**Hand-over note: visit to a line-marking contractor**

The customer marks pitches, car parks and road works by string and hand. They want a battery robot that steers itself by satellite (RTK) and sprays guide lines.

**Volume and cost:** 200 a year. Aim for a build cost of €6,000 without antennas and receiver. We are a sheet-metal and machine shop, with one welder and no budget for steel moulds.

**Marking**
- Line 100 mm wide on paving and on 30 mm turf, adjustable to 135 mm on paving; within 20 mm of plan.
- Water-based paint at 1.3 kg/l: 8.2 litres (10.7 kg) aboard, enough for 800 m at 1 m/s.
- Paint and battery changed without tools.

**Driving**
- 2 m/s; 20° slopes with full paint, on paving and grass.
- 24 V, 400 W of drive power; 12 km a charge at 1 m/s while spraying.
- Passes a 600 mm gate, turns round in a 1.7 m lane, clears 40 mm stones.

**Transport:** stows without tools in a van bay 1300 long, 750 wide and 620 high. Empty mass at most 30 kg.

**Must carry**
- Two GNSS antennas, 152 mm across and 62 high, 5/8-11 UNC, at least 900 mm apart along the direction of travel.
- One survey receiver, 142 mm across and 94 high, 5/8-11 UNC, its dome above everything but the warning lamp.
- A warning lamp visible from all sides.

**Handling:** supports must hold 100 N sideways on the receiver, 100 N down on the front antenna and 50 N on the lamp. People will lift the full robot by its two ends.

**Environment and safety:** IP3X; showers will catch it. An emergency stop within reach from above.

## Design

## What slope, turf and gate ask for

I budget 21.2 kg dry. Adding up the pieces gives an estimated 24.1 kg, so I size for 34.8 kg with paint, or 341 N.

- 20° on paving: 341 × sin 20° plus about 5 N of rolling is 122 N. On 320 mm tyres that is 9.7 N m a wheel.
- 20° on soft grass: about 22 N of rolling instead makes 139 N, or 11 N m a wheel.
- Level grass: 24 N, or 1.9 N m a wheel.
- 2 m/s is 120 rpm.
- Lifted by its ends: about 170 N each; I use 175 N.

## Keeping the spray on the line

| Choice | Taken | Rejected, and why |
|---|---|---|
| Steering | Two driven wheels, one caster | Four fixed wheels scrub turf when turning; a steered wheel needs a third motor |
| Nozzle | Under the middle of the axle | 200 mm behind it, each degree of heading error moves the line 3.5 mm |
| Antennas | On removable arms, 1000 mm apart | The frame is 646 mm long and can't give 900 |
| Wheel motor | Geared, inside the hub | Direct drive needs five times the torque from the same diameter, so a stack of about 85 mm instead of 17 |
| Cover | Vacuum-formed ABS | Injection moulding needs a steel mould; folded sheet needs many sealed seams round the paint well |

The caster leads, so it rolls on ground not yet painted. The receiver stands over the nozzle. With its dome about 540 mm up, 5° of side slope shifts it 47 mm, so an inertial unit sits over the axle to correct for tilt.

An 80° fan paints 1.68 times its height. The nozzle slides from 53 to 90 mm above the ground, for lines of 89 to 151 mm. At the top, 60 mm above 30 mm turf, it paints 101 mm. Two shields end 50 mm above the ground.

## Getting 10.5 N m inside a wheel

The motor gives 2.1 N m. A 21-tooth sun drives three fixed-centre planets, which turn a 111-tooth ring in the wheel: 2.1 × 111/21 × 0.95 = 10.5 N m rated. The driver limits it to 12 N m. Soft grass at 20° is therefore a short-time load, guarded by a thermistor in the motor.

The wheel runs on a 6000 bearing outboard and a 6903 inboard. With 170 N on the tyre, the outer bearing carries 143 N. The axle's 12 mm step is 39 mm away: 143 × 39 / 169 mm³ = 33 MPa in bending. The torque that the planets put on the axle there, 12 + 2.4 = 14.4 N m, adds 14,400 / 338 mm³ = 43 MPa in shear, together about 80 MPa. The hexagon that holds the planets' carrier, 10.16 mm across flats, takes the same torque at 14,400 / 197 mm³ = 73 MPa in shear. With a fivefold knock the step reaches about 180 MPa, or 540 MPa if its sharp corner triples it; daily running then gives 240 MPa. Quenched and tempered, as it must be ordered, 42CrMo4 yields at about 750 MPa and endures about 400.

The axle's inboard half is hollow. The 7.5 mm motor cable leaves through its 8.5 mm bore, clear of everything that turns.

## A paint canister without hoses to handle

The canister stands in a closed well. Two self-closing valves in its bottom drop onto spigots, one for supply and one for return. The spigots float in rubber, and their cones find valves up to 5.7 mm out of place. A suction pipe through the cap would have to be pulled and wiped at every change.

Paint passes a strainer, a diaphragm pump at 3 bar and a three-way valve, which sends it to the nozzle or back to the canister. The line therefore starts and stops at the valve while the pump runs on. A pipe drains the well to the ground.

## Frame, mast and arms

Welded steel tubes carry the main loads, so the cover can be thin. Where the lamp's pole stands on it, a 2 mm plate underneath spreads a knock. Two hoops stand on the side tubes and carry the mast. 100 N at the receiver's top, 218 mm above the mast's foot, gives 21.8 N m in a 20 × 1.5 mm tube: 58 MPa, where 6061 yields at about 105 MPa beside a weld.

Each antenna arm is a 10 mm aluminium V, held in a 26 mm high root bar by four thumb screws. At 6 mm its legs would reach about 200 MPa under a 175 N lift, near the 240 MPa yield; at 10 mm they reach 200 × (6/10)² = 72 MPa.

The lamp pole folds outward on a knuckle with stops at 0° and 90°. Its clamp alone may let it fold if the lamp is pushed outward, so a 6 mm pull-out pin locks it upright. The push of 50 N × 0.3 m = 15 N m, taken 9.9 mm from the knuckle's bolt, puts about 1,500 N on the pin. That is a mean of 24 MPa on the 10.5 mm of PA12 that bear on it, about half of what PA12 stands. But the pin tilts in its holes, so where foot and sleeve meet the pressure is about three times the mean, some 70 MPa. There the PA12 may give and the pole work loose, so the holes need metal bushes, which aren't in the model yet; their hold is to be tested.

## What each family is made of

| Pieces | Material | Process | What it asks of the shape |
|---|---|---|---|
| Frame tubes | S235 | Sawn, drilled, welded | Straight lengths, mitred corners |
| Deck, belly box, lids, battery case | 5052 | Laser, bend | One thickness a piece, corner reliefs |
| Cover | ABS, 2.5 mm | Vacuum forming, routing | 3° draft; 5° in the well |
| Wheels | A356 | Sand casting, turning | At least 2° of draft from one parting |
| Sun, planets, ring | 42CrMo4 | Hobbing; broaching | Open ends for the cutter |
| Arms | 6061 | Laser | Flat outline |
| Canister | HDPE | Rotational moulding | Even 3 mm wall, large radii |
| Knuckle, mast knob | PA12 | Printing | Pockets cost nothing |

At 400 wheels a year, casting avoids turning most of a 216 mm billet to chips. This and the formed cover are the choices the cost aim decides.

Bought: motors, tyres, caster wheel, bearings, cells, driver, pump, valves, hoses, navigation boards, lamp and switches.

## Power, leads and hoses

28 cells give 25.2 V and 20 Ah, or 504 Wh. 12 km takes 24 N × 12 km = 80 Wh at the wheels, about 115 Wh from the pack. Pump, valve and electronics add about 70 W × 3.33 h = 233 Wh.

A splash wall parts the paint bay from the power bay, and motor cables cross it in slit grommets. Paint runs in clamped 8 × 6 mm hose. The stop button, on top, cuts the pump, the valve and the drive contactor's coil.

## Building and servicing it

Frame first, then caster, hubs, deck with electronics, belly box from below, cover, mast, battery, arms and canister. The lid in the well opens onto pump and hoses. The strainer bowl unscrews from below, and the rear hatch reaches the branch fuse.

## Check

| Target | Verdict |
|---|---|
| Lines | Met on paving: 89 to 151 mm. On turf 101 mm, only at the top stop and only if paint keeps the fan at 80°; to be tested, and a narrower fan needs a wider tip |
| Within 20 mm | To be tested |
| 8.2 litres, 10.7 kg | Met: inside, 220 × 194 × 198.5 mm less its corners is 8.4 litres |
| 800 m | Met by estimate: 0.52 l/min gives 16 minutes, 950 m |
| Changes without tools | Met; the battery must be tilted 5° over the front thumb screws |
| 2 m/s, 24 V, 400 W | Met: two 200 W motors; at 2.1 N m that is 909 rpm, and 2 m/s takes 120 × 111/21 = 634 rpm |
| 20° slope | Not shown: by estimate torque on paving has 10.5 / 9.7 or 8% to spare, which 2.8 kg of brakes would use up, and on soft grass it is enough only for short times; both must be reckoned again with the brakes' weight, and the motor or gearing made stronger to suit. The drive tyres are lugged: even with all weight on the drive wheels the climb needs a grip of 139 / (341 × cos 20°) = 0.43, more than smooth ones find on wet grass. The lugged tyres' grip on grass, uphill and nose first downhill, and whether the nose stays down, are to be tested |
| 12 km | About 350 of 504 Wh; to be tested |
| Gate, lane, stones | Met: 523 mm wide, 1484 mm turning circle, 50 mm clear |
| Van bay | Met: 1152 × 674 × 558 mm with the pole folded |
| 30 kg empty | Met by estimate as drawn, though 14% over my budget; the brakes must fit in the 5.9 kg left, and in 2.8 kg unless the drive gets stronger |
| Antennas, receiver, lamp | Met: 1000 mm apart; lamp lens 30 mm above the receiver |
| Handling | Mast, antenna arms and the lamp pole's pin calculated above. To be tested: the lift, the pin's hold in its PA12 holes, once bushed, and the lamp, whose pole stands on the thin cover; if that gives, its plate must be propped on the deck |
| IP3X | Missed: a 2.5 mm wire passes the 4 mm gap beside the battery. Its seal is to be worked out: it must let the pack's runners through, which stand 2.5 mm out of its sides, and close the bay's sloping upper corners |
| Showers | To be tested; seals and drains are fitted, save the battery's seal, so rain can still enter beside the pack |
| Stop | Met for reach; missed on a slope, where the robot creeps after it |
| €6,000 | Not costed; served by folded sheet, formed cover and cast wheels. Parts and welding hours must be priced for 200 a year before release |
| No steel moulds, one welder | Met for moulds: forming, sand casting and rotational moulding need none of steel; welding is kept to frame, hoops, caster fork and mast, its hours not costed |

There are no brakes, so without power the robot creeps and must be parked on the level. Each drive needs a spring-applied brake for more than 341 × sin 20° × 0.16 / 2 = 9.3 N m at the wheel; its room, mass and current are to be worked out. The caster needs a brake too: by the pieces' weights it bears about half the load when the robot stands nose down on 20°, so the drive wheels alone would need a grip of tan 20° / 0.5 = 0.73, more than wet grass can be trusted to give. The empty robot tips before the receiver's support sees 100 N: with all its weight over the axle it would stand 236 N × 0.2325 m / 0.558 m = 98 N, and the share on the caster lowers that. The mast itself holds the 100 N asked of it, so this stays a risk for whoever leans on the receiver. A wider track can't cure it: the 77 mm that the gate leaves would give 236 N × 0.271 m / 0.558 m = 115 N, and the caster's share, by estimate over a quarter, brings that below 100 N. So the buyer must be asked whether the empty robot may tip; if not, it needs ballast or a lower receiver. Also open: backing along a fresh line puts the caster on wet paint. The route planning must avoid it, and the buyer has yet to say whether any job needs it.

## Not yet fit to stop on a slope

The model that follows has neither the brakes, the battery's seal nor the pin's bushes. All three hold up its release.

design.py (build123d, millimetres) builds the pieces and their assembly, and ends with product, the parts list, where each made piece names the folder of its shop programs. Its other words: bodies: what moves as one, the first standing still; joins: how the copies of a body hold; joints: a tree, each at 0 in the pose drawn; after: joints that move first; holds_by: the pair that keeps a setting, or hand, or load; lifts_off: kept on by its weight, or free to be pulled out; stops: copies that meet at the end of a range; couples: gears, screws, belts and cables; rolls: how it runs on the floor; cables: drawn only; order: each copy with the way it comes from, and how far; show: about six seconds of the product at work; comes_out: pulls right out; along: threaded on before the wire is fixed; carries: the load of its use; yearly: how many are made in a year; spec: the ratings, loads, sizes and flows of such a product; drives: what moves each axis; tools: tool points with their payload; tolerances: datums, sizes and fits that matter, by piece. Part 1 of 5:

FILE: design.py
"""Three-wheeled RTK line marking robot. x: to its left, y: to its rear, z: up; the origin is on the floor under the drive axle."""

from functools import cache
from math import acos, atan2, cos, degrees, hypot, radians, sin, tan

from build123d import *


# ---------------------------------------------------------------- axes
TRACK, WHEELBASE, TRAIL = 465, 400, 46
TYRE_D, TYRE_W = 320, 58
TREAD = (26, 28, 8.5, 5)  # the drive tyres' lugs: number, width, angle and height
CASTER_D, CASTER_W = 160, 46
AXLE_Z, CASTER_Z = TYRE_D / 2, CASTER_D / 2
SWIVEL_Y = -WHEELBASE

# ---------------------------------------------------------------- screw threads (ISO 261, ISO 273)
PITCH = {3: 0.5, 4: 0.7, 5: 0.8, 6: 1, 10: 1.5, 12: 1.75}
CLEAR = {3: 3.4, 4: 4.5, 5: 5.5, 6: 6.6}
LOOSE = {3: 4.2, 4: 5.5, 5: 6.6}  # for screws into welded, folded or formed pieces
CLINCH_HOLE = {3: 4.2, 4: 5.4}
RIVET_NUT, RIVET_GRIP = {4: (6, 10), 5: (7, 11.5)}, 4  # hole and length; the thread begins below the grip
SINK = 2.24  # head of ISO 10642, in diameters
UNC_D, UNC_PITCH = 15.875, 25.4 / 11  # 5/8-11 UNC survey stud
G14_D, G14_PITCH = 13.157, 25.4 / 19  # G1/4 pipe thread

# ---------------------------------------------------------------- frame
DECK_Z, DECK_T, DECK_GAP = 228, 2, 1
DECK_SEAL_W, CASTER_ACCESS = 3, 66
WIRING_WINDOWS, WIRING_Y, WIRING_W = ((-128, 56), (73, 166)), 68, 30  # middle and length of each
TUBE_W, TUBE_H, TUBE_R = 20, 16, 2
TUBE_WALL, END_WALL, CROSS_WALL = 1.5, 2, 1.2  # the nose and tail tubes are tapped
FRAME_Z = DECK_Z - TUBE_H
CROSS_H = TUBE_H - DECK_T
FRAME_X, NOSE_Y, KINK_Y, TAIL_Y, TAPER = 188, -489, -270, 157, 13.5
CROSS_YS, FRONT_CROSS_Y, BEARER_X = (-257, -40, 40), -356.7, 45
DECK_SCREW_X, VENT_D = 145, 3
PLATE_T = 4
AXLE_PLATE, CASTER_PLATE, KINGPIN_HOLE = (37, 88), (100, 72), 26
PAN_T, PAN_Z, PAN_Y, PAN_INSET, PAN_GAP_X, PAN_DRAIN = 0.8, 185, -375, 18, 58, (90, -300)
TAB_W, TAB_T, TAB_LOW, TAB_HIGH = 14, 3, 20, 6  # below and above its screw

# ---------------------------------------------------------------- belly box
BELLY_T, BELLY_X, BELLY_YS, BELLY_Z = 1.5, 168, (-267, 139), 113
FLOOR_Z = BELLY_Z + BELLY_T
FLANGE_X, FLANGE_GAP_Y, FLANGE_FRONT, AXLE_SLOT, WELD_ROOM = 186, 50, -242, 19, 1.5
BELLY_SCREW_X, BELLY_SCREW_YS = 179, (-230, -150, -70, 100)
CORNER_GAP = 0.2  # between the walls of a folded box
CLIP_AT, DRAIN_AT, DRAIN_D = (-113, 128), (152, -105), 10
WEEP, WEEPS = (24, 2), ((-130, -256), (130, -256), (-100, 18), (100, 18), (-15, 128))
SPLASH_Y, SPLASH_X, SPLASH_H, SPLASH_FOOT, WALL_SEAL = 30, 165, 88, 16, 5
SPLASH_SCREW_X, SPLASH_PASS, SPLASH_SLOT = 125, (98, AXLE_Z - FLOOR_Z), 14
HATCH, HATCH_Z, HATCH_OPENING, HATCH_SCREWS, KEY_HOLE = (330, 66), 151, (292, 56), (314, 38), 6.2  # in the rear wall
GROMMET_L, GROMMET_S = 14, 10  # their holes; the large one passes an SMA plug

# ---------------------------------------------------------------- cover
COVER_INSET = TUBE_W - TUBE_R + 0.2  # its foot ends just over the tubes' rounded edge, on the deck's seal
COVER_YS, COVER_H, COVER_SHOULDER, COVER_BEVEL = (-372, TAIL_Y - COVER_INSET), 72, 51, 17
COVER_T, COVER_R, COVER_DRAFT = 2.5, 4, 3  # draft for the forming tool
COVER_TOP = DECK_Z + COVER_H
COVER_SCREW_Z, COVER_SCREW_Y, COVER_SCREW_XS = 7, -227, (133, 152)  # on the sides; in front and behind
WELL, WELL_DEPTH, WELL_FLOOR_R = (239, 212), COVER_H - COVER_T, 3  # its floor lies on the deck
WELL_DRAFT, WELL_R = 5, 10  # corners rounded for the deep draw
WELL_Z, WELL_DRAIN, PIPE = COVER_TOP - WELL_DEPTH, (102, -140), (14, 1.5)
PIPE_L = WELL_Z - BELLY_Z + 2
BAY_W, BAY_Y, BAY_R = 251, -358, 7.5  # corners rounded for the router
BAY_STRIP, BAY_STRIP_Y = (236, 10, 13), -345
PANEL_Z, SWITCH_X, FUSE_X, PANEL_HOLE, FUSE_HOLE = 27, -66, -26, 22.5, 15.5  # rear wall
STOP_AT, DATA_AT, DATA_HOLE = (-110, 92), (-50, 62), 12.5  # on top, behind the jug

# ---------------------------------------------------------------- jug
JUG, JUG_Y, JUG_WALL, JUG_FOOT = (226, 200, 204.5), -175, 3, (20, 10)
JUG_Z = WELL_Z + JUG_FOOT[1]
JUG_CORNER_R, JUG_EDGE_R = 19, 15
NECK_X, NECK_D, NECK_H, NECK_BORE = 60, 90, 240.5, 76
NECK_PITCH, NECK_TURNS, RIDGE, RIDGE_Z = 6, 2, (2, 3, 1.4), -19  # ridge: height, foot and crest
CAP_D, CAP_H, CAP_T = 100, 24, 3
GRIP_XS, GRIP_H, GRIP_R, GRIP_SECTION, GRIP_EDGE_R = (-99, -10), 251.5, 27, (35, 23), 8  # centre line of the handle
OUTLET_X, OUTLET_D, JUG_VALVE = 60, 20, (13, 17, 3)  # valve: bore, mouth and depth of its lead-in
SPIGOT, SPIGOT_BEAD, SPIGOT_NOSE = (10, 4), (12.6, 3, 7), (5.5, 12)  # neck and bore; heights above the jug's bottom
SPIGOT_RING, SPIGOT_GROOVE = (9.5, 2), (9.8, 3.7, 6.3)  # the O-ring, and its groove in the bead
LID, LID_OPENING, LID_SCREWS, GASKET_T, GASKET_SQUEEZE = (186, 116), (156, 100), (172, 70), 2, 0.3  # in the well's floor
LID_Z = WELL_Z + GASKET_T - GASKET_SQUEEZE

# ---------------------------------------------------------------- battery
PACK_W, PACK_L, PACK_H, PACK_T, PACK_Y = 243, 157, 57, 1.5, -459
PACK_REAR = PACK_Y + PACK_L
PACK_SCREW_YS, PACK_SCREW_Z, PACK_LIP, PACK_SEAL = (111, 134), 15, 25, 4
HANDLE, HANDLE_BAR, HANDLE_LEG, HANDLE_Z, HANDLE_R = (116, 20, 15), 7, 13, 29, 3
HANDLE_SCREW_X, HANDLE_TAP = (HANDLE[0] - HANDLE_LEG) / 2, 10
CELLS, CELL_D, CELL_L, CELL_PITCH, CELLS_X, PAD_T, PAD_R = (7, 2, 2), 21, 70, 22.5, 23, 4, 5
CELL_BLOCK = (160, 146, PACK_H - 2 * PACK_T - 2 * PAD_T)
CELL_EARS, CELL_EAR, CELL_POST_H = (174, 136), (10, 4), 6
BMS, BMS_AT, BMS_HOLES = (52, 96), (-88, 70), (42, 86)
PLUG_X, PLUG_Z, PLUG_WINDOW, PLUG_SCREW_X = -85, 26, (28, 14), 20
BRACKET_GAP, BRACKET_X, BRACKET_H, BRACKET_FOOT, BRACKET_SCREW_XS = 4, 120, 40, 19, (-112, -40, 40)
BRACKET_Y = PACK_REAR + BRACKET_GAP
PLUG_GAP, BUFFER, BUFFER_XS = 0.5, (8, 4.5), (-40, 40)
RUNNER_T, RUNNER_YS, RUNNER_WS, RUNNER_RAMP = 2.5, (105, 121, 147), (11, 18), (15, 0.4)  # lug, then strip; the ramp's angle and tip
CATCH_PIN, CATCH_HOLE, CATCH_STROKE, CATCH_BODY, CATCH_KNOB, CATCH_PASS = 5, 6, 5, (12, 27, 11), (20, 14), 16
GUIDE, GUIDE_X, GUIDE_SCREW_YS = (14, 58, 29), 130, (FRONT_CROSS_Y, FRONT_CROSS_Y + 42)
GUIDE_FACE, GUIDE_LEAD, GUIDE_PLAY = PACK_W / 2 + 0.5, (3.5, 15), 0.3  # lead-in: width and angle
GUIDE_Y = sum(GUIDE_SCREW_YS) / 2

# ---------------------------------------------------------------- outriggers and antennas
BAR, BAR_SLOT_Z, BAR_SLOT, BAR_LEAD, BAR_SCREW_XS, BAR_SCREW_Z = (172, 20, 26), 6.7, (11, 16), 0.8, (-62, 0, 62), 22
SLOT_SCREW_XS, SLOT_SCREW_Z, ARM_NOTCH = (-70, -15, 15, 70), 14.5, (7, 3.5)  # a second row, at the bottom of the slot
BAR_Z = DECK_Z - BAR[2]
KNOB_XS, KNOB_Y, KNOB_D, KNOB_H = (-80, -31, 31, 80), 11, 12, 12
ARM_T, ARM_W, ARM_REACH, ARM_TIP_R, ARM_ROOT_X, ARM_STRIP, ARM_R = 10, 12, 177, 15, 86, 27, 3
ARM_Z = BAR_Z + BAR_SLOT_Z + BAR_SLOT[0] - ARM_T
DISC_D, DISC_H, DISC_RIM_Z, TNC_Y, TNC_D = 152, 62, 40, -45, 15
COAX_D, STRAP, STRAP_Y = 3, (5, 0.8), -70

# ---------------------------------------------------------------- rails, mast and receiver
RAIL_D, RAIL_WALL, RAIL_X, RAIL_Y, RAIL_Z, RAIL_R = 12, 2, 179, 24, 330, 45
RAIL_FOOT, RAIL_SCREW_Y = (16, 104), 44
MAST_PLATE, MAST_PLATE_T, MAST_WAIST, MAST_SCREW_X, MAST_EAR_R = (132, 62), 4, 92, 58, 7
MAST_Z = RAIL_Z + RAIL_D / 2 + MAST_PLATE_T
MAST_D, MAST_WALL = 20, 1.5
COLLAR_Z, COLLAR_H, COLLAR_D, COLLAR_BOSS, COLLAR_SCREW_Z = 420, 25, 23, (20, 16), 17
POST_D, POST_FIT, POST_BORE, POST_L, POST_NECK, POST_STUD = 16, 0.08, 10, 55, 13, 22
CRADLE, CRADLE_FLOOR, CRADLE_LIP, CRADLE_NOTCH, CRADLE_SCREW = (60, 52, 17), 6, 7, (28, 5), (22, 11.5)
CRADLE_Z = COLLAR_Z + COLLAR_H + POST_NECK
LEAD_AT, DATA_PLUG, DATA_NOSE = (-32, 38), (11, 28), (8, 7)  # the receiver's M8 socket, behind the cradle
WING, WING_RIB, WING_BOLT = (16, 36, 7), (7, 10), 16
RECEIVER_D, RECEIVER_FOOT, RECEIVER_SEAM, RECEIVER_H = 142, 16, 60, 94
KEY_PAD, KEY_PANEL = ((38, 18, -3), (56, 22, 17), (56, 22, 26)), (19, 30, 1)  # the pod's sections (reach, half width, height), and its sunk panel

# ---------------------------------------------------------------- signal tower
TOWER_AT, FOOT_Y, FOOT_D, FOOT_T, FOOT_PCD = (112, 88), -8, 66, 5, 52
KNUCKLE_Z, KNUCKLE_R, KNUCKLE_YS, FOLD = 40, 15, (-22, -7, 9), 90
LUG_RS, LUG_ANGLES, LUG_H, LUG_PLAY = (6, 13), (280, 350), 6, 0.4  # the stop inside the knuckle
SLACK_Z, SLACK_PITCH, SLACK_X, SLACK_WAVES = 45, 22, 6.5, 8  # the lamp's lead snakes in the pole, and pays out as it folds
WASHER, WASHER_LEG, WASHER_SEAT = (18, 1), 10, 3.5  # its leg stands in a channel of the foot
BACKING, BACKING_X = (104, 70), 94  # under the cover
SLEEVE_D, SLEEVE_ZS, POLE_D, POLE_WALL, POLE_ZS, WIRE_WAY = 23, (17, 50), 18, 1.5, (24, 212), 5
POLE_PIN, POLE_PIN_AT = (6, 29), (7.5, 6.5)  # diameter and length; place beside the knuckle's bolt
POLE_PIN_BORES = ((0, 6.08, 14.5), (9.5, 7.4, 3.5))  # in the sleeve: start, diameter and length; the wide one takes the pin's spring ball
LAMP_D, LAMP_ZS = 60, (190, 222, 248, 289, 300)  # neck, shoulder, lens, cap and top, above the knuckle

# ---------------------------------------------------------------- caster
FORK_T, FORK_IN, FORK_TOP, FORK_NOSE, FORK_EYE_R, CROWN_REAR = 3, 56, 172, 33, 15, 45
SWIVEL_D, SWIVEL_FLANGE, SWIVEL_PCD, DUST_RING = 42, (66, 10), 52, (40, 3, 5)
SWIVEL_H = FRAME_Z - PLATE_T - FORK_TOP - DUST_RING[2] + 1
CORE_D, CORE_W = 80, 42

# ---------------------------------------------------------------- drive hub: z runs outward from the tyre's middle
BEARINGS = {"6000": (10, 26, 8, 15.1), "6001": (12, 28, 8, 17.1), "6801": (12, 21, 5, 14.9), "6903": (17, 30, 7, 21.2), "608": (8, 22, 7, 12.5)}
RIM_D, RIM_SEAT_D, RIM_IN_D, RIM_W, RIM_LIP = 216, 203, 192, 44, 4  # the seat takes a 57-203 tyre
HUB_D, HUB_FACE, HUB_EDGE_R = 106, 16, 6
HUB_MOUTH = -RIM_W / 2
SPOKES, WEB_ZS, WEB_R, PARTING, DRAFT = 6, (2.5, 9.5), 2.2, 6, 2
WINDOW_RS, WINDOW_WS, WINDOW_R = (57, 93), (34, 44), 5
DISC_CAP = (45, 3)
MODULE, SUN_TEETH, PLANET_TEETH, PLANETS, BACKLASH = 0.8, 21, 45, 3, 0.06
RING_TEETH = SUN_TEETH + 2 * PLANET_TEETH
ORBIT_R = MODULE * (SUN_TEETH + PLANET_TEETH) / 2
RING_D, RING_ZS, PLANET_ZS = 94, (-10.5, -1), (-10, -1.5)
CARRIER_T, CARRIER_R, HEX_AF, PIN_D, PIN_COLLAR = 5.5, 8, 10.2, 6, (11, 2)
SHIM_T, WAVE_SPRING = 1.5, (21, 17.2, 0.6)
OUTER_BEARING_Z, ROTOR_BEARING_Z, INNER_BEARING_Z = 6, -29, -57
ROTOR_D, YOKE_D, MAGNET_D, MAGNETS, ROTOR_ZS = 84, 79, 74, 28, (-42.5, -14)
STATOR_D, STATOR_BORE, SLOTS, STACK_ZS, COIL_H = 73, 42, 24, (-39, -22), 3.5
BELL_ZS, BELL_HUB_D, SUN_SHANK, SUN_BORE = (-17.5, -13), 28, (14.6, 5.5), 12.2
SEAT_D, SEAT_ZS, STATOR_FLANGE, HALL_PCD, HALL_SPACER = 15, (-36, -30), (46, 1.5), 36, 4.5
KEY_PIN, KEY_AT, KEY_PROUD, KEY_PLAY = (3, 6), (30, -34.5), 1.5, 0.05  # angle and height of the stator's key
HALL_BOARD, BOARD_T, POLE_RING, POLE_RECESS = (82, 27), 1.6, (64, 52, 1.7), 1.2
HUB_SCREW_PCD, SPIGOT_D, CUP_D, CUP_BORE, CUP_ZS, CUP_BOSS = 100, 94.4, 92, 87, (-54, -50), (38, -62)
AXLE_D, AXLE_END, AXLE_COLLAR_D, AXLE_BORE, AXLE_FLATS, AXLE_WINDOW = 17, -105, 20, 8.5, 14, (8, -49, -37.5)
MOTOR_CORES, PHASE_D = ((-1.8, 0), (0, 1.9), (1.8, 0), (0, -1.8)), 2.3  # three phases and the sensor cores
MOTOR_CABLE_D, JACKET_Z, BUNG, BUNG_SEAT = 7.5, -58, (10.6, 7), (10, 7)  # in the axle's bore
LINER_T = 0.7  # wall of the cable bushes
PRESS, N7 = 0.03, 0.015  # interference of the press fits, and of the bearings' outer rings
SLIP = 0.02  # comes off the axle where an inner ring slides along it
BLOCK, BLOCK_X, BLOCK_SCREWS, BLOCK_GAP, CLAMP_H = (35, 45), 147.5, (22, 32), 2, 18
BLOCK_H = FRAME_Z - PLATE_T - AXLE_Z - BLOCK_GAP / 2

# ---------------------------------------------------------------- paint circuit
COUPLING_D, COUPLING_HOLE, STRAINER_AT, STRAINER_D, STRAINER_HOLE = 22, 28, (-70, -228), 32, 32.5
PUMP_AT, PUMP_FEET, PUMP_FEET_X, PUMP_FOOT = (0, -125), (70, 56), -60, (14, 10)
VALVE_BODY, VALVE_SCREW_Y, PILLAR, STEM_HOLE = (40, 44, 30), 16, (7, 50, 6, 11), 23  # pillar: flats, length, stud and tapped depth
STEM_HEX, STEM_THREAD, STEM_BORE, STEM_SEAL, STEM_TUBE, STEM_RING = (18, 6), 11, 5, 1.5, (10, 43.5), (7.5, 1.5)
SLIDER, SLIDER_FIT, SLIDER_TAP, SLIDER_RISE = (20, 56), 0.1, (11.8, 12.5, 10), 30  # tap: drill, its depth and the thread's
SLIDER_HEAD = (21.5, 7)  # passes the belly's floor, and stops on the collar
NOZZLE_L, NOZZLE_THREAD, ORIFICE = 11, 8, 0.8
NOZZLE_COLLAR, NOZZLE_COLLAR_XS, NOZZLE_SCREW_Z = (44, 14), (-14, 20), 6
SCREEN_T, SCREEN_X, SCREEN_L, SCREEN_H, SCREEN_FLANGE, SCREEN_SCREW = 1, 48, 84, 63, 20, (60, 14)

# ---------------------------------------------------------------- electrics: size, place and screw pattern of each unit
DRIVER, DRIVER_AT, DRIVER_HOLES = (150, 78, 32), (70, 92), (136, 60)
CONTACTOR, CONTACTOR_AT, CONTACTOR_HOLES = (44, 56, 46), (-130, 92), (0, 44)
CONVERTER, CONVERTER_AT, CONVERTER_HOLES = (54, 70, 22), (-55, 92), (0, 58)
BRANCH, BRANCH_AT, BRANCH_HOLES = (16, 46, 24), (-95, 92), (0, 34)
CONTROLLER, CONTROLLER_AT, CONTROLLER_HOLES = (100, 80), (85, -10), (90, 70)
RTK, RTK_AT, RTK_HOLES = (71, 46), (-88, -30), (63, 38)
IMU, IMU_AT, IMU_HOLES = (36, 36, 16), (0, 0), (0, 46)
COMPUTER, COMPUTER_AT, COMPUTER_HOLES = (86, 44, 26), (62, 109), (98, 0)
MODEM, MODEM_AT, MODEM_HOLES = (70, 40, 20), (-80, 22), (82, 0)
STANDOFF_H, UNIT_FLANGE = 10, 2.5
SOCKETS = {"supply": (-30, 31), "stop": (-18, 31), "pump": (-6, 31), "valve": (8, 31), "contactor": (18, 31), "lamp": (31, 31),
           "inertial": (-28, -33), "computer": (-11, -33), "driver": (28, -33)}  # on the controller board
HALL_PADS, MOTOR_PLUG, MOTOR_PLUG_XS, MOTOR_PLUG_Y = (20, 150), (30, 11, 22), (53, 17), 59  # pads: radius and angle
DECK_PASSES, COAX_PASS, TAIL_PASS = ((-146, 72), (0, 64), (146, 72)), (-142, -298), (-60, 192)


# ================================================================ sketches and cutters that several pieces use
LOW = (Align.CENTER, Align.CENTER, Align.MIN)
HIGH = (Align.CENTER, Align.CENTER, Align.MAX)
CUT = Mode.SUBTRACT
SIDES = (1, -1)


def polar(r, angle):
    return r * cos(radians(angle)), r * sin(radians(angle))


def circle_of(pcd, count, first=0):
    return [polar(pcd / 2, first + 360 * k / count) for k in range(count)]


def pattern(size, at=(0, 0)):
    """The corners of a rectangle of screws; two if one side is 0."""
    return list(dict.fromkeys((at[0] + a * size[0] / 2, at[1] + b * size[1] / 2) for a in SIDES for b in SIDES))


def facing(origin, z_dir, x_dir=None):
    return Plane(origin=origin, x_dir=x_dir, z_dir=z_dir).location


def outline(corners, plane=Plane.XY):
    """A polygon; a corner's third number is its radius."""
    points = [c[:2] for c in corners]
    turn = sum(a[0] * b[1] - a[1] * b[0] for a, b in zip(points, points[1:] + points[:1]))
    with BuildSketch(plane) as sketch:
        Polygon(*(points if turn > 0 else points[::-1]))
        for x, y, r in (c for c in corners if len(c) > 2):
            fillet(sketch.vertices().sort_by_distance((x, y, 0))[0], r)
    return sketch.sketch


def beside(points, gap):
    """The polyline that runs a gap to the left of this one."""
    ways = [(Vector(b) - Vector(a)).normalized() for a, b in zip(points, points[1:])]
    lefts = [Vector(-w.Y, w.X) for w in [ways[0], *ways, ways[-1]]]
    return [tuple(Vector(p) + (a + b) * (gap / (1 + a.dot(b))))[:2] for p, a, b in zip(points, lefts, lefts[1:])]


def folded(points, t, plane, r=None):
    """Section of a folded sheet that lies to the left of the points; r is the inside radius."""
    r, inner = r or t, beside(points, t)
    left = [(Vector(b) - Vector(a)).cross(Vector(c) - Vector(b)).Z > 0 for a, b, c in zip(points, points[1:], points[2:])]
    one = [points[0], *((*p, r + t * k) for p, k in zip(points[1:], left)), points[-1]]
    other = [inner[0], *((*p, r + t * (not k)) for p, k in zip(inner[1:], left)), inner[-1]]
    return outline(one + other[::-1], plane)


def stepped(*rows, bore=False, edge=0.4):
    """Corners (radius, z) of a turned face through rows (diameter, from, to), with a lead-in on each edge."""
    way, corners = -1 if bore else 1, []
    for k, (d, z0, z1) in enumerate(rows):
        drops = [way * (d - rows[n][0]) / 2 if 0 <= n < len(rows) else edge for n in (k - 1, k + 1)]
        a, b = (min(edge, drop) if drop > 0.09 else 0 for drop in drops)
        corners += [(d / 2 - way * a, z0), (d / 2, z0 + a), (d / 2, z1 - b), (d / 2 - way * b, z1)]
    return list(dict.fromkeys((round(r, 4), round(z, 4)) for r, z in corners))


def turned(outside, inside=None):
    """Half section for a revolve about z."""
    return outline([*outside, *(inside or [(0, outside[0][1]), (0, outside[-1][1])])[::-1]], Plane.XZ)


def sector(radii, start, end, plane):
    """Part of a ring, between two angles."""
    with BuildSketch(plane) as sketch:
        Circle(radii[1])
        Circle(radii[0], mode=CUT)
        add(outline([(0, 0), *[polar(3 * radii[1], a) for a in (start, (start + end) / 2, end)]]), mode=Mode.INTERSECT)
    return sketch.sketch


def groove(d, z0, z1):
    """Section of an outside groove down to the diameter d."""
    return outline([(d / 2, z0), (d / 2 + 4, z0), (d / 2 + 4, z1), (d / 2, z1)], Plane.XZ)


@cache
def tapped(size, depth):
    """Cutter for a blind tapped hole down from z = 0, drilled three pitches deeper."""
    core, drilled = (size - PITCH[size]) / 2, depth + 3 * PITCH[size]
    with BuildPart() as cutter:
        revolve(outline([(0, 0), (size / 2, 0), (size / 2, -depth), (core, -depth), (core, -drilled), (0, -drilled - core * tan(radians(20)))], Plane.XZ), Axis.Z)
    return cutter.part


def flanks(teeth, inner, outer, thick, first=0):
    """Involute flanks between two radii, as point lists: two for each tooth, which is thick at the pitch circle."""
    pitch_r = MODULE * teeth / 2
    base = pitch_r * cos(radians(20))
    roll = lambda r: tan(acos(min(base / r, 1))) - acos(min(base / r, 1))
    radii = [max(inner, base) + (outer - max(inner, base)) * f for f in (0, 0.5, 1)]
    half = [(r, degrees(thick / 2 / pitch_r + roll(pitch_r) - roll(r))) for r in radii]
    return [[polar(r, first + 360 * k / teeth + way * a) for r, a in half[::-way]] for k in range(teeth) for way in (-1, 1)]


def toothed(teeth, inner, outer, thick, z, first=0):
    """A gear's outline at height z, with a tooth at the angle first."""
    sides = flanks(teeth, inner, outer, thick, first)
    with BuildSketch(Plane.XY.offset(z)) as sketch:
        with BuildLine():
            edges = []
            for k, side in enumerate(sides):
                after = sides[(k + 1) % len(sides)][0]
                edges.append(Edge.make_three_point_arc(*side))
                if k % 2 and hypot(*after) > inner + 0.01:
                    roots = [Vector(p).normalized() * inner for p in (side[-1], after)]
                    edges += [Edge.make_line(a, b) for a, b in zip([side[-1], *roots], [*roots, after])]
                else:
                    edges.append(Edge.make_line(side[-1], after))
            add(edges)
        make_face()
    return sketch.sketch


def side_x(y, inset):
    """Half width of the frame's outline at y, drawn in by inset."""
    return min(FRAME_X - inset, FRAME_X - (KINK_Y - y) * tan(radians(TAPER)) - inset / cos(radians(TAPER)))


def plan(inset, front, rear):
    """The frame's six-sided outline, drawn in by inset, between a front and a rear."""
    left = [(side_x(front, inset), front), (FRAME_X - inset, KINK_Y + inset * tan(radians(TAPER / 2))), (FRAME_X - inset, rear)]
    return left + [(-x, y) for x, y in left[::-1]]


# ================================================================ frame: MIG-welded in a jig
NOSE_CORNER, KINK_CORNER, TAIL_CORNER = plan(TUBE_W / 2, NOSE_Y + TUBE_W / 2, TAIL_Y - TUBE_W / 2)[:3]
SIDE_MID = (KINK_CORNER[1] + TAIL_CORNER[1]) / 2
BEARER_YS = (NOSE_Y + TUBE_W, FRONT_CROSS_Y - TUBE_W / 2)
BAR_ROWS = [(x, BAR_SCREW_Z) for x in BAR_SCREW_XS] + [(x, SLOT_SCREW_Z) for x in SLOT_SCREW_XS]
BAR_TAPS = [((x, -TUBE_W / 2, BAR_Z + z - FRAME_Z - TUBE_H / 2), (0, 1, 0), 3) for x, z in BAR_ROWS]


def side_holes(hand):
    rails = [((s * RAIL_SCREW_Y - SIDE_MID, hand * (TAIL_CORNER[0] - RAIL_X), TUBE_H / 2), (0, 0, -1), RIVET_NUT[5][0]) for s in SIDES]
    return rails + [((y - SIDE_MID, hand * (TAIL_CORNER[0] - BELLY_SCREW_X), -TUBE_H / 2), (0, 0, 1), RIVET_NUT[4][0]) for y in BELLY_SCREW_YS]


def top_holes(d, *xs):
    return [((x, 0, CROSS_H / 2), (0, 0, -1), d) for x in xs]


# Each tube: length on its centre line, height and wall, mitres, and holes (place, way, diameter). The root bars' taps go through both walls.
END, OUTER, INNER = (TUBE_H, END_WALL), (TUBE_H, TUBE_WALL), (CROSS_H, CROSS_WALL)
TUBES = {
    "nose": (2 * NOSE_CORNER[0], END, 45 - TAPER / 2, TAPER / 2 - 45, BAR_TAPS),
    "taper": ((KINK_CORNER[1] - NOSE_CORNER[1]) / cos(radians(TAPER)), OUTER, 45 - TAPER / 2, -TAPER / 2, []),
    "left": (TAIL_CORNER[1] - KINK_CORNER[1], OUTER, TAPER / 2, -45, side_holes(1)),
    "right": (TAIL_CORNER[1] - KINK_CORNER[1], OUTER, -TAPER / 2, 45, side_holes(-1)),
    "tail": (2 * TAIL_CORNER[0], END, 45, -45, BAR_TAPS),
    "cross": (2 * (FRAME_X - TUBE_W), INNER, 0, 0, top_holes(RIVET_NUT[4][0], DECK_SCREW_X, -DECK_SCREW_X)),
    "front cross": (2 * side_x(FRONT_CROSS_Y, TUBE_W), INNER, -TAPER, TAPER, top_holes(RIVET_NUT[4][0], GUIDE_X, -GUIDE_X)),
    "bearer": (BEARER_YS[1] - BEARER_YS[0], INNER, 0, 0, top_holes(VENT_D, 0)),
}


def frame_tube(kind):
    length, (height, wall), start, end, holes = TUBES[kind]
    with BuildPart() as tube:
        with BuildSketch(Plane.YZ):
            RectangleRounded(TUBE_W, height, TUBE_R)
            Rectangle(TUBE_W - 2 * wall, height - 2 * wall, mode=CUT)
        extrude(amount=length / 2 + TUBE_W, both=True)
        split(bisect_by=Plane(origin=(-length / 2, 0, 0), z_dir=(1, -tan(radians(start)), 0)))
        split(bisect_by=Plane(origin=(length / 2, 0, 0), z_dir=(-1, tan(radians(end)), 0)))
        for at, way, d in holes:
            with Locations(facing(at, way)):
                Hole(d / 2, TUBE_W if holes is BAR_TAPS else wall + 1)
    return tube.part


def make_nose_tube():
    return frame_tube("nose")


def make_taper_tube():
    return frame_tube("taper")


def make_left_tube():
    return frame_tube("left")


def make_right_tube():
    with BuildPart() as tube:
        add(frame_tube("left"))
        mirror(about=Plane.XZ, mode=Mode.REPLACE)
    return tube.part


def make_tail_tube():
    return frame_tube("tail")


def make_cross_tube():
    return frame_tube("cross")


def make_front_cross_tube():
    return frame_tube("front cross")


def make_bearer():
    return frame_tube("bearer")


def make_axle_plate():
    with BuildPart() as plate:
        with BuildSketch():
            RectangleRounded(*AXLE_PLATE, 3)
            with Locations(*pattern(BLOCK_SCREWS)):
                Circle(CLEAR[6] / 2, mode=CUT)
        extrude(amount=PLATE_T)
    return plate.part


def make_caster_plate():
    with BuildPart() as plate:
        with BuildSketch():
            RectangleRounded(*CASTER_PLATE, 5)
            Circle(KINGPIN_HOLE / 2, mode=CUT)
            with Locations(*circle_of(SWIVEL_PCD, 4, 45)):
                Circle(CLEAR[6] / 2, mode=CUT)
        extrude(amount=PLATE_T)
    return plate.part


def make_nose_pan():
    """Stiffens the nose and closes it from below; the gap in its front clears the caster plate."""
    high, rear, bend = FRAME_Z - PAN_Z, BELLY_YS[0] - 1.5, 2 * PAN_T
    front = PAN_Y + bend
    a, b = (Vector(side_x(y, PAN_INSET + bend), y) for y in (front, rear))
    wall = [(0, 0), (bend, 0), (bend, high)]
    with BuildPart() as pan:
        extrude(outline([(0, front), (a.X, a.Y), (b.X, b.Y), (0, rear)]), PAN_T)
        way = (b - a).normalized()
        extrude(folded([(-1, 0), *wall[1:]], PAN_T, Plane(origin=a + way, x_dir=(way.Y, -way.X, 0), z_dir=-way)), (b - a).length - 2, dir=way)
        extrude(folded([(-1, 0), *wall[1:]], PAN_T, Plane(origin=(PAN_GAP_X, front, 0), x_dir=(0, -1, 0), z_dir=(-1, 0, 0))), a.X - PAN_GAP_X - 1, dir=(1, 0, 0))
        with Locations(PAN_DRAIN):
            Hole(DRAIN_D / 2)
        mirror(about=Plane.YZ)
        with BuildSketch():  # lets the swivel's flange pass
            with Locations((0, PAN_Y)):
                RectangleRounded(SWIVEL_FLANGE[0] + 10, 24, 5)
        extrude(amount=PAN_T, mode=CUT)
    return pan.part


def make_cover_tab():
    with BuildPart() as tab:
        extrude(outline([(-TAB_W / 2, -TAB_LOW), (TAB_W / 2, -TAB_LOW), (TAB_W / 2, TAB_HIGH, 3), (-TAB_W / 2, TAB_HIGH, 3)]), TAB_T)
        Hole(3 / 2)
    return tab.part


# ================================================================ deck, belly box and cover
GUIDE_SCREWS = [(s * GUIDE_X, y) for y in GUIDE_SCREW_YS for s in SIDES]
DECK_SCREWS = [(s * DECK_SCREW_X, y) for y in CROSS_YS for s in SIDES]
BRACKET_SCREWS = [(x, BRACKET_Y + 12) for x in BRACKET_SCREW_XS]
OUTLETS = [(s * OUTLET_X, JUG_Y) for s in SIDES]
BOARD_POSTS = pattern(CONTROLLER_HOLES, CONTROLLER_AT) + pattern(RTK_HOLES, RTK_AT)
UNIT_SCREWS = pattern(IMU_HOLES, IMU_AT) + pattern(COMPUTER_HOLES, COMPUTER_AT) + pattern(MODEM_HOLES, MODEM_AT)
LID_NUTS = pattern(LID_SCREWS, (0, JUG_Y))
DECK_NUTS = GUIDE_SCREWS[2:] + BRACKET_SCREWS + LID_NUTS
# The cover's screws: place on the outline of its lower edge, and the way the wall looks.
COVER_SEATS = [((s * (FRAME_X - COVER_INSET), COVER_SCREW_Y), (s, 0)) for s in SIDES]
COVER_SEATS += [((s * x, y), (0, way)) for x, y, way in zip(COVER_SCREW_XS, COVER_YS, (-1, 1)) for s in SIDES]


def on_wall(at, way, z):
    """A place on the cover's drafted wall, z above its lower edge: +z looks outward, +y up."""
    lean = tan(radians(COVER_DRAFT))
    return facing((at[0] - way[0] * z * lean, at[1] - way[1] * z * lean, z), (*way, lean), (-way[1], way[0], 0))


COVER_SCREWS = [on_wall(at, way, COVER_SCREW_Z) for at, way in COVER_SEATS]
PANEL = [Pos(*STOP_AT, COVER_H), *[on_wall((x, COVER_YS[1]), (0, 1), PANEL_Z) for x in (SWITCH_X, FUSE_X)]]
CATCH_WAY = facing((-FRAME_X, GUIDE_Y, PACK_SCREW_Z), (-1, 0, 0))
FOOT_SCREWS = [(TOWER_AT[0] + x, TOWER_AT[1] + FOOT_Y + y) for x, y in circle_of(FOOT_PCD, 4, 45)]


def make_deck():
    """The caster's screws and nut are reached under the battery, and the power terminals through the two windows."""
    inset = TUBE_W + DECK_GAP
    with BuildPart() as deck:
        with BuildSketch():
            add(outline([(*p, 2) for p in plan(inset, NOSE_Y + inset, TAIL_Y - inset)]))
            for (x, y), (wx, wy) in COVER_SEATS:  # room for the cover tabs and their welds
                with Locations((x - wx * 3, y - wy * 3)):
                    RectangleRounded(TAB_W + 8 + 6 * (y == COVER_YS[0]), 12, 2, rotation=90 * abs(wx), mode=CUT)
            for places, d in ((DECK_SCREWS + GUIDE_SCREWS[:2], LOOSE[4]), (DECK_NUTS, CLINCH_HOLE[4]), (BOARD_POSTS + UNIT_SCREWS, CLINCH_HOLE[3]),
                              ([COAX_PASS], GROMMET_L), ([WELL_DRAIN], PIPE[0] + 2), ([(0, SWIVEL_Y)], CASTER_ACCESS)):
                with Locations(*places):
                    Circle(d / 2, mode=CUT)
            with Locations((0, JUG_Y)):
                RectangleRounded(*LID_OPENING, 8, mode=CUT)
            for x, length in WIRING_WINDOWS:
                with Locations((x, WIRING_Y)):
                    RectangleRounded(length, WIRING_W, 6, mode=CUT)
        extrude(amount=DECK_T)
    return deck.part


def make_deck_seal():
    """Fills the groove between deck and frame, under the cover's edge; z = 0 is the deck's underside."""
    edge = lambda inset, z: outline(plan(inset, NOSE_Y + inset, TAIL_Y - inset), Plane.XY.offset(z))
    inner = TUBE_W + DECK_GAP
    with BuildPart() as seal:
        loft([edge(TUBE_W, 0), edge(inner - DECK_SEAL_W, DECK_T)], ruled=True)
        extrude(edge(inner, 0), DECK_T, mode=CUT)
    return seal.part


def make_edge_trim(length):
    with BuildPart() as trim:
        with BuildSketch(Plane.XY.offset(-1.5)):
            RectangleRounded(length + 4, WIRING_W + 4, 8)
            RectangleRounded(length - 2, WIRING_W - 2, 5, mode=CUT)
        extrude(amount=DECK_T + 3)
        with BuildSketch():
            RectangleRounded(length + 6, WIRING_W + 6, 9)
            RectangleRounded(length, WIRING_W, 6, mode=CUT)
        extrude(amount=DECK_T, mode=CUT)
    return trim.part


def make_lid_gasket():
    with BuildPart() as gasket:
        with BuildSketch():
            RectangleRounded(*LID, 6)
            RectangleRounded(*LID_OPENING, 8, mode=CUT)
            with Locations(*pattern(LID_SCREWS)):
                Circle(CLEAR[4] / 2, mode=CUT)
        extrude(amount=GASKET_T)
    return gasket.part


def make_drain_pipe():
    """Leads rain and spilt paint from the well to the ground."""
    return sleeve_of(PIPE[0], PIPE[0] - 2 * PIPE[1], PIPE_L)


def make_pump_lid():
    """Carries the jug's spigots; lifted, it lets a hand reach the pump, the valve and the hoses."""
    with BuildPart() as lid:
        with BuildSketch():
            RectangleRounded(*LID, 6)
            for places, d in ((pattern(LID_SCREWS), LOOSE[4]), (pattern((2 * OUTLET_X, 0)), COUPLING_HOLE)):
                with Locations(*places):
                    Circle(d / 2, mode=CUT)
        extrude(amount=DECK_T)
    return lid.part


BELLY_SCREWS = [(s * BELLY_SCREW_X, y) for y in BELLY_SCREW_YS for s in SIDES]
PUMP_SCREWS = pattern(PUMP_FEET, (PUMP_FEET_X, PUMP_AT[1]))
FLOOR_SCREWS = pattern(DRIVER_HOLES, DRIVER_AT) + pattern(CONTACTOR_HOLES, CONTACTOR_AT) + pattern(CONVERTER_HOLES, CONVERTER_AT)
FLOOR_SCREWS += pattern(BRANCH_HOLES, BRANCH_AT) + PUMP_SCREWS
PILLARS = pattern((0, 2 * VALVE_SCREW_Y))
BLOCK_HOLES = [p for s in SIDES for p in pattern(BLOCK_SCREWS, (s * BLOCK_X, 0))]
SPLASH_SCREWS = [(s * SPLASH_SCREW_X, SPLASH_Y + 10) for s in SIDES]
SCREEN_SCREWS = pattern([2 * v for v in SCREEN_SCREW])


def make_belly_box():
    high, t, (front, rear) = FRAME_Z - BELLY_Z, BELLY_T, BELLY_YS
    bend = 2 * t
    with BuildPart() as box:
        across = [(-FLANGE_X, high - t), (-BELLY_X, high - t), (-BELLY_X, 0), (BELLY_X, 0), (BELLY_X, high - t), (FLANGE_X, high - t)]
        extrude(folded(across, t, Plane.XZ.offset(-rear + bend)), rear - front - 2 * bend, dir=(0, -1, 0))
        extrude(folded([(front, high), (front, 0), (rear, 0), (rear, high)], t, Plane.YZ), BELLY_X - bend, both=True)
        with Locations((0, front + t / 2, bend), (0, rear - t / 2, bend)):  # the end walls close the corners
            Box(2 * BELLY_X, t, high - bend, align=LOW)
        with Locations(*[(s * (BELLY_X - t / 2), (front + rear) / 2, bend) for s in SIDES]):
            Box(t, rear - front - 2 * (t + CORNER_GAP), high - 2 * bend, align=LOW)
        with BuildSketch(Plane.YZ):  # the flanges rise past the hubs
            with Locations((0, high)):
                Rectangle(2 * FLANGE_GAP_Y, 2 * bend + 2)
            with Locations((front + t, high)):  # room for the cross tube's welds
                Rectangle(FLANGE_FRONT - front - t, 2 * bend + 2, align=(Align.MIN, Align.CENTER))
        extrude(amount=FLANGE_X, both=True, mode=CUT)
        for start, end in ((t - FLANGE_GAP_Y, FLANGE_GAP_Y - t), (front + t + CORNER_GAP, FLANGE_FRONT - t)):
            with Locations(*[(s * (BELLY_X - t / 2), (start + end) / 2, bend) for s in SIDES]):  # beside the bend reliefs the walls go on up and shut these gaps
                Box(t, end - start, high - bend - WELD_ROOM, align=LOW)
        with BuildSketch(Plane.YZ):  # the walls rise past the axles
            with Locations((0, high)):
                SlotCenterToCenter(2 * (FRAME_Z - AXLE_Z), AXLE_SLOT, rotation=90)
        extrude(amount=FLANGE_X, both=True, mode=CUT)
        for places, d in ((FLOOR_SCREWS + SPLASH_SCREWS + PILLARS, CLEAR[4]), (SCREEN_SCREWS, CLINCH_HOLE[4]), ([(0, 0)], STEM_HOLE), ([STRAINER_AT], STRAINER_HOLE),
                          ([DRAIN_AT], DRAIN_D), ([WELL_DRAIN], PIPE[0] + 3)):
            with Locations(*places):
                Hole(d / 2, bend)
        with BuildSketch():  # a leak runs out and shows, on any slope
            with Locations(*WEEPS):
                SlotOverall(*WEEP)
        extrude(amount=t, mode=CUT)
        with Locations(*BLOCK_HOLES):  # a key reaches the axle clamps, and a drive draws out sideways
            Hole(KEY_HOLE / 2, bend)
        with Locations(*[(x, y, high) for x, y in BELLY_SCREWS]):
            Hole(LOOSE[4] / 2, bend)
        with BuildSketch(Plane.XZ.offset(-rear)):
            with Locations((0, HATCH_Z - BELLY_Z)):
                RectangleRounded(*HATCH_OPENING, 8)
                with Locations(*pattern(HATCH_SCREWS)):
                    Circle(CLINCH_HOLE[4] / 2)
        extrude(amount=t, mode=CUT)
        with Locations(facing((BELLY_X, CLIP_AT[0], CLIP_AT[1] - BELLY_Z), (1, 0, 0))):
            Hole(CLEAR[4] / 2, bend)
        with Locations(facing((TAIL_PASS[0], rear, TAIL_PASS[1] - BELLY_Z), (0, 1, 0))):
            Hole(GROMMET_L / 2, bend)
    return box.part


def make_rear_hatch():
    """The branch fuse is changed through it, and a hand guides the leads."""
    with BuildPart() as hatch:
        with BuildSketch():
            RectangleRounded(*HATCH, 6)
            with Locations(*pattern(HATCH_SCREWS)):
                Circle(CLEAR[4] / 2, mode=CUT)
        extrude(amount=BELLY_T)
    return hatch.part


def cable_slot(grown=0):
    """Open at the top, so that the box rises round a motor's cable."""
    rise = SPLASH_H - SPLASH_PASS[1]
    with BuildSketch(Plane.XZ) as slot:
        Circle(SPLASH_SLOT / 2 + grown)
        Rectangle(SPLASH_SLOT + 2 * grown, rise, align=(Align.CENTER, Align.MIN))
    return slot.sketch


def make_splash_wall():
    """Parts the paint bay from the power bay, from side to side."""
    with BuildPart() as wall:
        extrude(folded([(0, SPLASH_H), (0, 0), (SPLASH_FOOT, 0)], BELLY_T, Plane.YZ), SPLASH_X, both=True)
        with Locations(*[(x, y - SPLASH_Y, 0) for x, y in SPLASH_SCREWS]):
            Hole(CLINCH_HOLE[4] / 2, 2 * BELLY_T)
        for s in SIDES:
            extrude(Pos(s * SPLASH_PASS[0], 0, SPLASH_PASS[1]) * cable_slot(), 2 * BELLY_T, both=True, mode=CUT)
    return wall.part


def make_wall_grommet():
    """Slit from the top down to its cable"""
    with BuildPart() as grommet:
        extrude(Pos(0, -1.5) * cable_slot(2), BELLY_T + 3, dir=(0, 1, 0))
        extrude(cable_slot(3) - cable_slot(), BELLY_T, dir=(0, 1, 0), mode=CUT)
        with Locations(facing((0, 0, 0), (0, 1, 0))):
            Hole(MOTOR_CABLE_D / 2 + 0.5)
    return grommet.part


def make_wall_seal():
    """Stuck to the wall's front, and pressed against the box's floor and sides; drawn as fitted."""
    x = BELLY_X - BELLY_T
    with BuildPart() as seal:
        extrude(folded([(-x, SPLASH_H), (-x, 0), (x, 0), (x, SPLASH_H)], WALL_SEAL, Plane.XZ, 0.5), WALL_SEAL, dir=(0, -1, 0))
    return seal.part

@cache
def cover_form(under):
    """The cover as a solid, drawn in by under: 0 is its outside, COVER_T the forming tool. It runs on below the trim line."""
    lean = tan(radians(COVER_DRAFT))
    wall = [(-12 * lean, -12), (COVER_SHOULDER * lean, COVER_SHOULDER), (COVER_SHOULDER * lean + COVER_BEVEL, COVER_H), (FRAME_X / 2, COVER_H)]
    with BuildPart() as form:
        loft([outline(plan(COVER_INSET + u, COVER_YS[0] + u, COVER_YS[1] - u), Plane.XY.offset(z)) for u, z in beside(wall, -COVER_R)[:3]], ruled=True)
        offset(amount=COVER_R - under, kind=Kind.ARC)
        with BuildSketch(Plane.XY.offset(COVER_H)):
            with Locations((0, JUG_Y)):
                RectangleRounded(WELL[0] + 2 * under, WELL[1] + 2 * under, WELL_R + under)
        extrude(amount=-WELL_DEPTH - under, taper=WELL_DRAFT, mode=CUT)
        top, floor = (form.faces().filter_by_position(Axis.Z, z - 0.01, z + 0.01).filter_by(Axis.Z)[0] for z in (COVER_H - under, COVER_H - WELL_DEPTH - under))
        fillet(top.inner_wires()[0].edges(), COVER_R - under)
        fillet(floor.edges(), WELL_FLOOR_R + under)
    return form.part


def cover_windows():
    """What the router cuts from above: the opening under the pump lid, and the battery bay."""
    with BuildSketch() as sketch:
        with Locations((0, JUG_Y)):
            RectangleRounded(*LID_OPENING, 8)
        with Locations((0, BAY_Y - 15)):
            RectangleRounded(BAY_W, 30, BAY_R)
    return sketch.sketch


COVER_TOP_HOLES = [((*at, z), d) for places, z, d in (
    (FOOT_SCREWS, COVER_H, CLEAR[4]), ([TOWER_AT], COVER_H, GROMMET_S), ([DATA_AT], COVER_H, DATA_HOLE),
    (LID_NUTS, COVER_T, LOOSE[4]), ([WELL_DRAIN], COVER_T, PIPE[0] + 0.25)) for at in places]


def make_cover():
    """The well is a closed tub, whose walls lead the jug onto its spigots."""
    with BuildPart() as cover:
        add(cover_form(0))
        add(cover_form(COVER_T), mode=CUT)
        split(bisect_by=Plane.XY)
        extrude(cover_windows(), COVER_H, mode=CUT)
        for places, d in ((COVER_SCREWS, LOOSE[3]), (PANEL[:2], PANEL_HOLE), (PANEL[2:], FUSE_HOLE), *[([at], d) for at, d in COVER_TOP_HOLES]):
            with Locations(*places):
                Hole(d / 2, 2 * COVER_T)
        with Locations(CATCH_WAY):
            Hole(CATCH_PASS / 2, FRAME_X - GUIDE_X)
    return cover.part


# ================================================================ paint jug
def neck_thread(root, way, z):
    """The turns of the neck's thread, standing out from the radius root, or with way = -1 in; they start at height z."""
    high, foot, crest = RIDGE
    section = outline([(root - way / 2, -foot / 2), (root, -foot / 2), (root + way * high, -crest / 2), (root + way * high, crest / 2), (root, foot / 2),
                       (root - way / 2, foot / 2)], Plane.XZ)
    with BuildPart() as turn:
        with BuildLine() as helix:
            Helix(NECK_PITCH, NECK_PITCH / 2, root)
        sweep(section, helix.line, is_frenet=True)
    return [Pos(0, 0, z + k * NECK_PITCH / 2) * Rot(0, 0, 180 * k) * turn.part for k in range(2 * NECK_TURNS)]


@cache
def jug_form(under):
    """The jug as a solid, drawn in by under: 0 is the mould's cavity."""
    with BuildPart() as form:
        with BuildSketch(Plane.XY.offset(under)):
            RectangleRounded(JUG[0] - 2 * under, JUG[1] - 2 * under, JUG_CORNER_R - under)
        extrude(amount=JUG[2] - 2 * under)
        fillet(form.edges().filter_by(Axis.Z, reverse=True), JUG_EDGE_R - under)
        with BuildSketch(Plane.XZ):
            low, r = JUG[2] - JUG_EDGE_R - 6, NECK_D / 2  # the neck rises from a cone
            neck = beside([(r + 7.5, low), (r + 7.5, JUG[2] - 2), (r, NECK_H - CAP_H - 1), (r, NECK_H), (0, NECK_H)], under)
            with Locations((NECK_X, 0)):
                add(outline([(0, low), *neck[:3], (*neck[3], 4.5 - under), neck[4]]))
        revolve(axis=Axis((NECK_X, 0, 0), (0, 0, 1)))
        fillet(form.edges(Select.NEW), 1 + under)
        with BuildLine(Plane.XZ) as handle:
            FilletPolyline((GRIP_XS[0], JUG[2] - 20), (GRIP_XS[0], GRIP_H), (GRIP_XS[1], GRIP_H), (GRIP_XS[1], JUG[2] - 20), radius=GRIP_R)
        with BuildSketch(Plane(origin=(GRIP_XS[0], 0, JUG[2] - 20))):
            RectangleRounded(GRIP_SECTION[1] - 2 * under, GRIP_SECTION[0] - 2 * under, GRIP_EDGE_R - under)
        sweep(path=handle.line)
        fillet(form.edges(Select.NEW), 3 + under)
        if not under:
            with Locations((NECK_X, 0, NECK_H)):
                add(neck_thread(NECK_D / 2, 1, RIDGE_Z))
    return form.part


def make_jug():
    """Holds 8.2 litres to its shoulder."""
    with BuildPart() as jug:
        add(jug_form(0))
        add(jug_form(JUG_WALL), mode=CUT)
        with Locations((NECK_X, 0, NECK_H)):
            Hole(NECK_BORE / 2, 2 * JUG_WALL)
        with Locations(*pattern((2 * OUTLET_X, 0))):
            Hole(OUTLET_D / 2, 2 * JUG_WALL)
    return jug.part


def make_jug_cap():
    with BuildPart() as cap:
        lip, bore = CAP_D / 2 + 1.5, NECK_D / 2 + RIDGE[0] + 0.5
        revolve(outline([(0, 0), (bore, 0), (bore, -CAP_H), (CAP_D / 2, -CAP_H), (CAP_D / 2, -3), (lip, -2), (lip, CAP_T, 2), (0, CAP_T)], Plane.XZ), Axis.Z)
        add(neck_thread(bore, -1, RIDGE_Z - 2.1))  # bears on the underside of the neck's
        Hole(1 / 2)  # vent
    return cap.part


# ================================================================ battery pack: y = 0 is its front, z = 0 its underside
PACK_SCREWS = [facing((s * PACK_W / 2, y, PACK_SCREW_Z), (s, 0, 0)) for y in PACK_SCREW_YS for s in SIDES]
HANDLE_SCREWS = [facing((s * HANDLE_SCREW_X, PACK_T, HANDLE_Z), (0, 1, 0)) for s in SIDES]
CELL_POSTS = pattern(CELL_EARS, (CELLS_X, PACK_L / 2))
BASE_X = PACK_W / 2 - PACK_T


def make_battery_hood():
    t, bend = PACK_T, 2 * PACK_T
    with BuildPart() as hood:
        extrude(folded([(PACK_W / 2, 0), (PACK_W / 2, PACK_H), (-PACK_W / 2, PACK_H), (-PACK_W / 2, 0)], t, Plane.XZ.offset(-bend)), PACK_L - 2 * bend, dir=(0, 1, 0))
        extrude(folded([(PACK_L, 0), (PACK_L, PACK_H), (0, PACK_H), (0, 0)], t, Plane.YZ), PACK_W / 2 - bend, both=True)
        with Locations((0, t / 2), (0, PACK_L - t / 2)):  # the end walls close the corners
            Box(PACK_W, t, PACK_H - bend, align=LOW)
        with Locations(*[(s * (PACK_W - t) / 2, PACK_L / 2) for s in SIDES]):
            Box(t, PACK_L - 2 * (t + CORNER_GAP), PACK_H - bend, align=LOW)
        with Locations(*PACK_SCREWS):
            Hole(LOOSE[3] / 2, bend)
        with Locations(*[facing((PLUG_X + s * PLUG_SCREW_X, PACK_L, PLUG_Z), (0, 1, 0)) for s in SIDES]):
            Hole(CLEAR[3] / 2, bend)
        with Locations(*HANDLE_SCREWS):
            Hole(CLEAR[4] / 2, bend)
        with Locations((PLUG_X, PACK_L, PLUG_Z)):
            Box(PLUG_WINDOW[0], 2 * bend, PLUG_WINDOW[1], mode=CUT)
    return hood.part


def make_battery_base():
    with BuildPart() as base:
        extrude(folded([(-BASE_X, PACK_LIP), (-BASE_X, 0), (BASE_X, 0), (BASE_X, PACK_LIP)], PACK_T, Plane.XZ.offset(-2)), PACK_L - 4, dir=(0, 1, 0))
        with Locations(*PACK_SCREWS):
            Hole(CLINCH_HOLE[3] / 2, 3 * PACK_T)
        with Locations(*pattern(BMS_HOLES, BMS_AT), *CELL_POSTS):
            Hole(CLINCH_HOLE[3] / 2, 2 * PACK_T)
    return base.part


def handle_outline():
    x, inner, reach = HANDLE[0] / 2, HANDLE[0] / 2 - HANDLE_LEG, HANDLE[1]
    left = [(inner, HANDLE_BAR - reach, HANDLE_R + 0.5), (inner, 0), (x, 0), (x, -reach, 1)]
    return outline(left + [(-c[0], *c[1:]) for c in left[::-1]])


def make_battery_handle():
    with BuildPart() as handle:
        extrude(handle_outline(), HANDLE[2] / 2, both=True)
        with Locations(*[facing((s * HANDLE_SCREW_X, 0, 0), (0, 1, 0)) for s in SIDES]):
            add(tapped(4, HANDLE_TAP), mode=CUT)
    return handle.part


def make_cell_pad():
    with BuildPart() as pad:
        with BuildSketch():
            RectangleRounded(*CELL_BLOCK[:2], PAD_R)
        extrude(amount=PAD_T)
    return pad.part


def make_corner_seal():
    """Closes a corner's bend relief and seam, and is painted over; the origin is the corner of the case."""
    t, bend = PACK_T, 2 * PACK_T
    with BuildPart() as seal:
        Box(bend, bend, bend, align=(Align.MIN, Align.MIN, Align.MAX))
        for plane in (Plane.XZ, Plane.YZ):
            extrude(outline([(0, -2 * bend), (2 * bend, -2 * bend), (2 * bend, 0), (0, 0, bend)], plane), 2 * bend, both=True, mode=Mode.INTERSECT)
        extrude(outline([(t, t), (t + PACK_SEAL, t), (t, t + PACK_SEAL)], Plane.XY.offset(-bend)), PACK_LIP + bend - PACK_H + 0.5)
    return seal.part


def make_base_seal():
    """Between the base and an end wall of the hood; drawn as fitted."""
    with BuildPart() as seal:
        Box(2 * (BASE_X - 2 * PACK_T), PACK_SEAL, PACK_SEAL, align=LOW)
    return seal.part


def make_plug_bracket():
    """Carries the blind-mate plug, and the buffers that keep the pack against its catch."""
    with BuildPart() as bracket:
        extrude(folded([(0, BRACKET_H), (0, 0), (BRACKET_FOOT, 0)], DECK_T, Plane.YZ.offset(-BRACKET_X)), BRACKET_X + BRACKET_SCREW_XS[-1] + 10, dir=(1, 0, 0))
        with Locations(*[(x, y - BRACKET_Y) for x, y in BRACKET_SCREWS]):
            Hole(LOOSE[4] / 2, 2 * DECK_T)
        with Locations((PLUG_X, 0, PLUG_Z)):
            Box(PLUG_WINDOW[0], 3 * DECK_T, PLUG_WINDOW[1], mode=CUT)
        with Locations(*[facing((PLUG_X + s * PLUG_SCREW_X, 0, PLUG_Z), (0, 1, 0)) for s in SIDES]):
            Hole(CLEAR[3] / 2, 2 * DECK_T)
    return bracket.part


RAMP_EDGE = RUNNER_YS[2] + RUNNER_RAMP[1] / tan(radians(RUNNER_RAMP[0]))


def runner_blank():
    """Lies flat: x runs along the pack from its front."""
    (front, step, rear), (strip, lug) = RUNNER_YS, (w / 2 for w in RUNNER_WS)
    half = [(rear, strip - 2), (rear - 6, strip), (step + 2, strip), (step - 4, lug), (front, lug, 1)]
    with BuildPart() as blank:
        extrude(outline(half + [(c[0], -c[1], *c[2:]) for c in half[::-1]]), RUNNER_T)
        with Locations((GUIDE_Y - PACK_Y - (CATCH_HOLE - CATCH_PIN) / 2 + 0.05, 0)):
            Hole(CATCH_HOLE / 2)
    return blank.part


def make_pack_runner():
    """Its lug lies under the guide's lip, and is free of it after 28 of travel. The catch rides up its ramp and drops into the square-edged hole."""
    run = 2 * RUNNER_T / tan(radians(RUNNER_RAMP[0]))
    with BuildPart() as runner:
        add(runner_blank())
        extrude(outline([(RAMP_EDGE, 0), (RAMP_EDGE, 2 * RUNNER_T), (RAMP_EDGE - run, 2 * RUNNER_T)], Plane.XZ), RUNNER_WS[1], both=True, mode=CUT)
        with Locations(*[(y, 0, RUNNER_T) for y in PACK_SCREW_YS]):
            CounterSinkHole(CLEAR[3] / 2, 3 * SINK / 2, counter_sink_angle=90)
    return runner.part


def make_catch_body():
    """Index plunger: z = 0 bears on the guide, and its spring is inside."""
    d, length, thread_l = CATCH_BODY
    with BuildPart() as body:
        revolve(turned(stepped((10, -thread_l, 0), (d, 0, length)),
                       stepped((CATCH_PIN + 0.1, -thread_l, 4), (8, 4, 6 + CATCH_STROKE), (CATCH_PIN + 0.1, 6 + CATCH_STROKE, length), bore=True, edge=0.1)), Axis.Z)
        with BuildSketch(Plane.XY.offset(length)):
            RegularPolygon(d / 2, 6, major_radius=False)
            Circle(d / 2 - 1, mode=CUT)
        extrude(amount=-5)
    return body.part
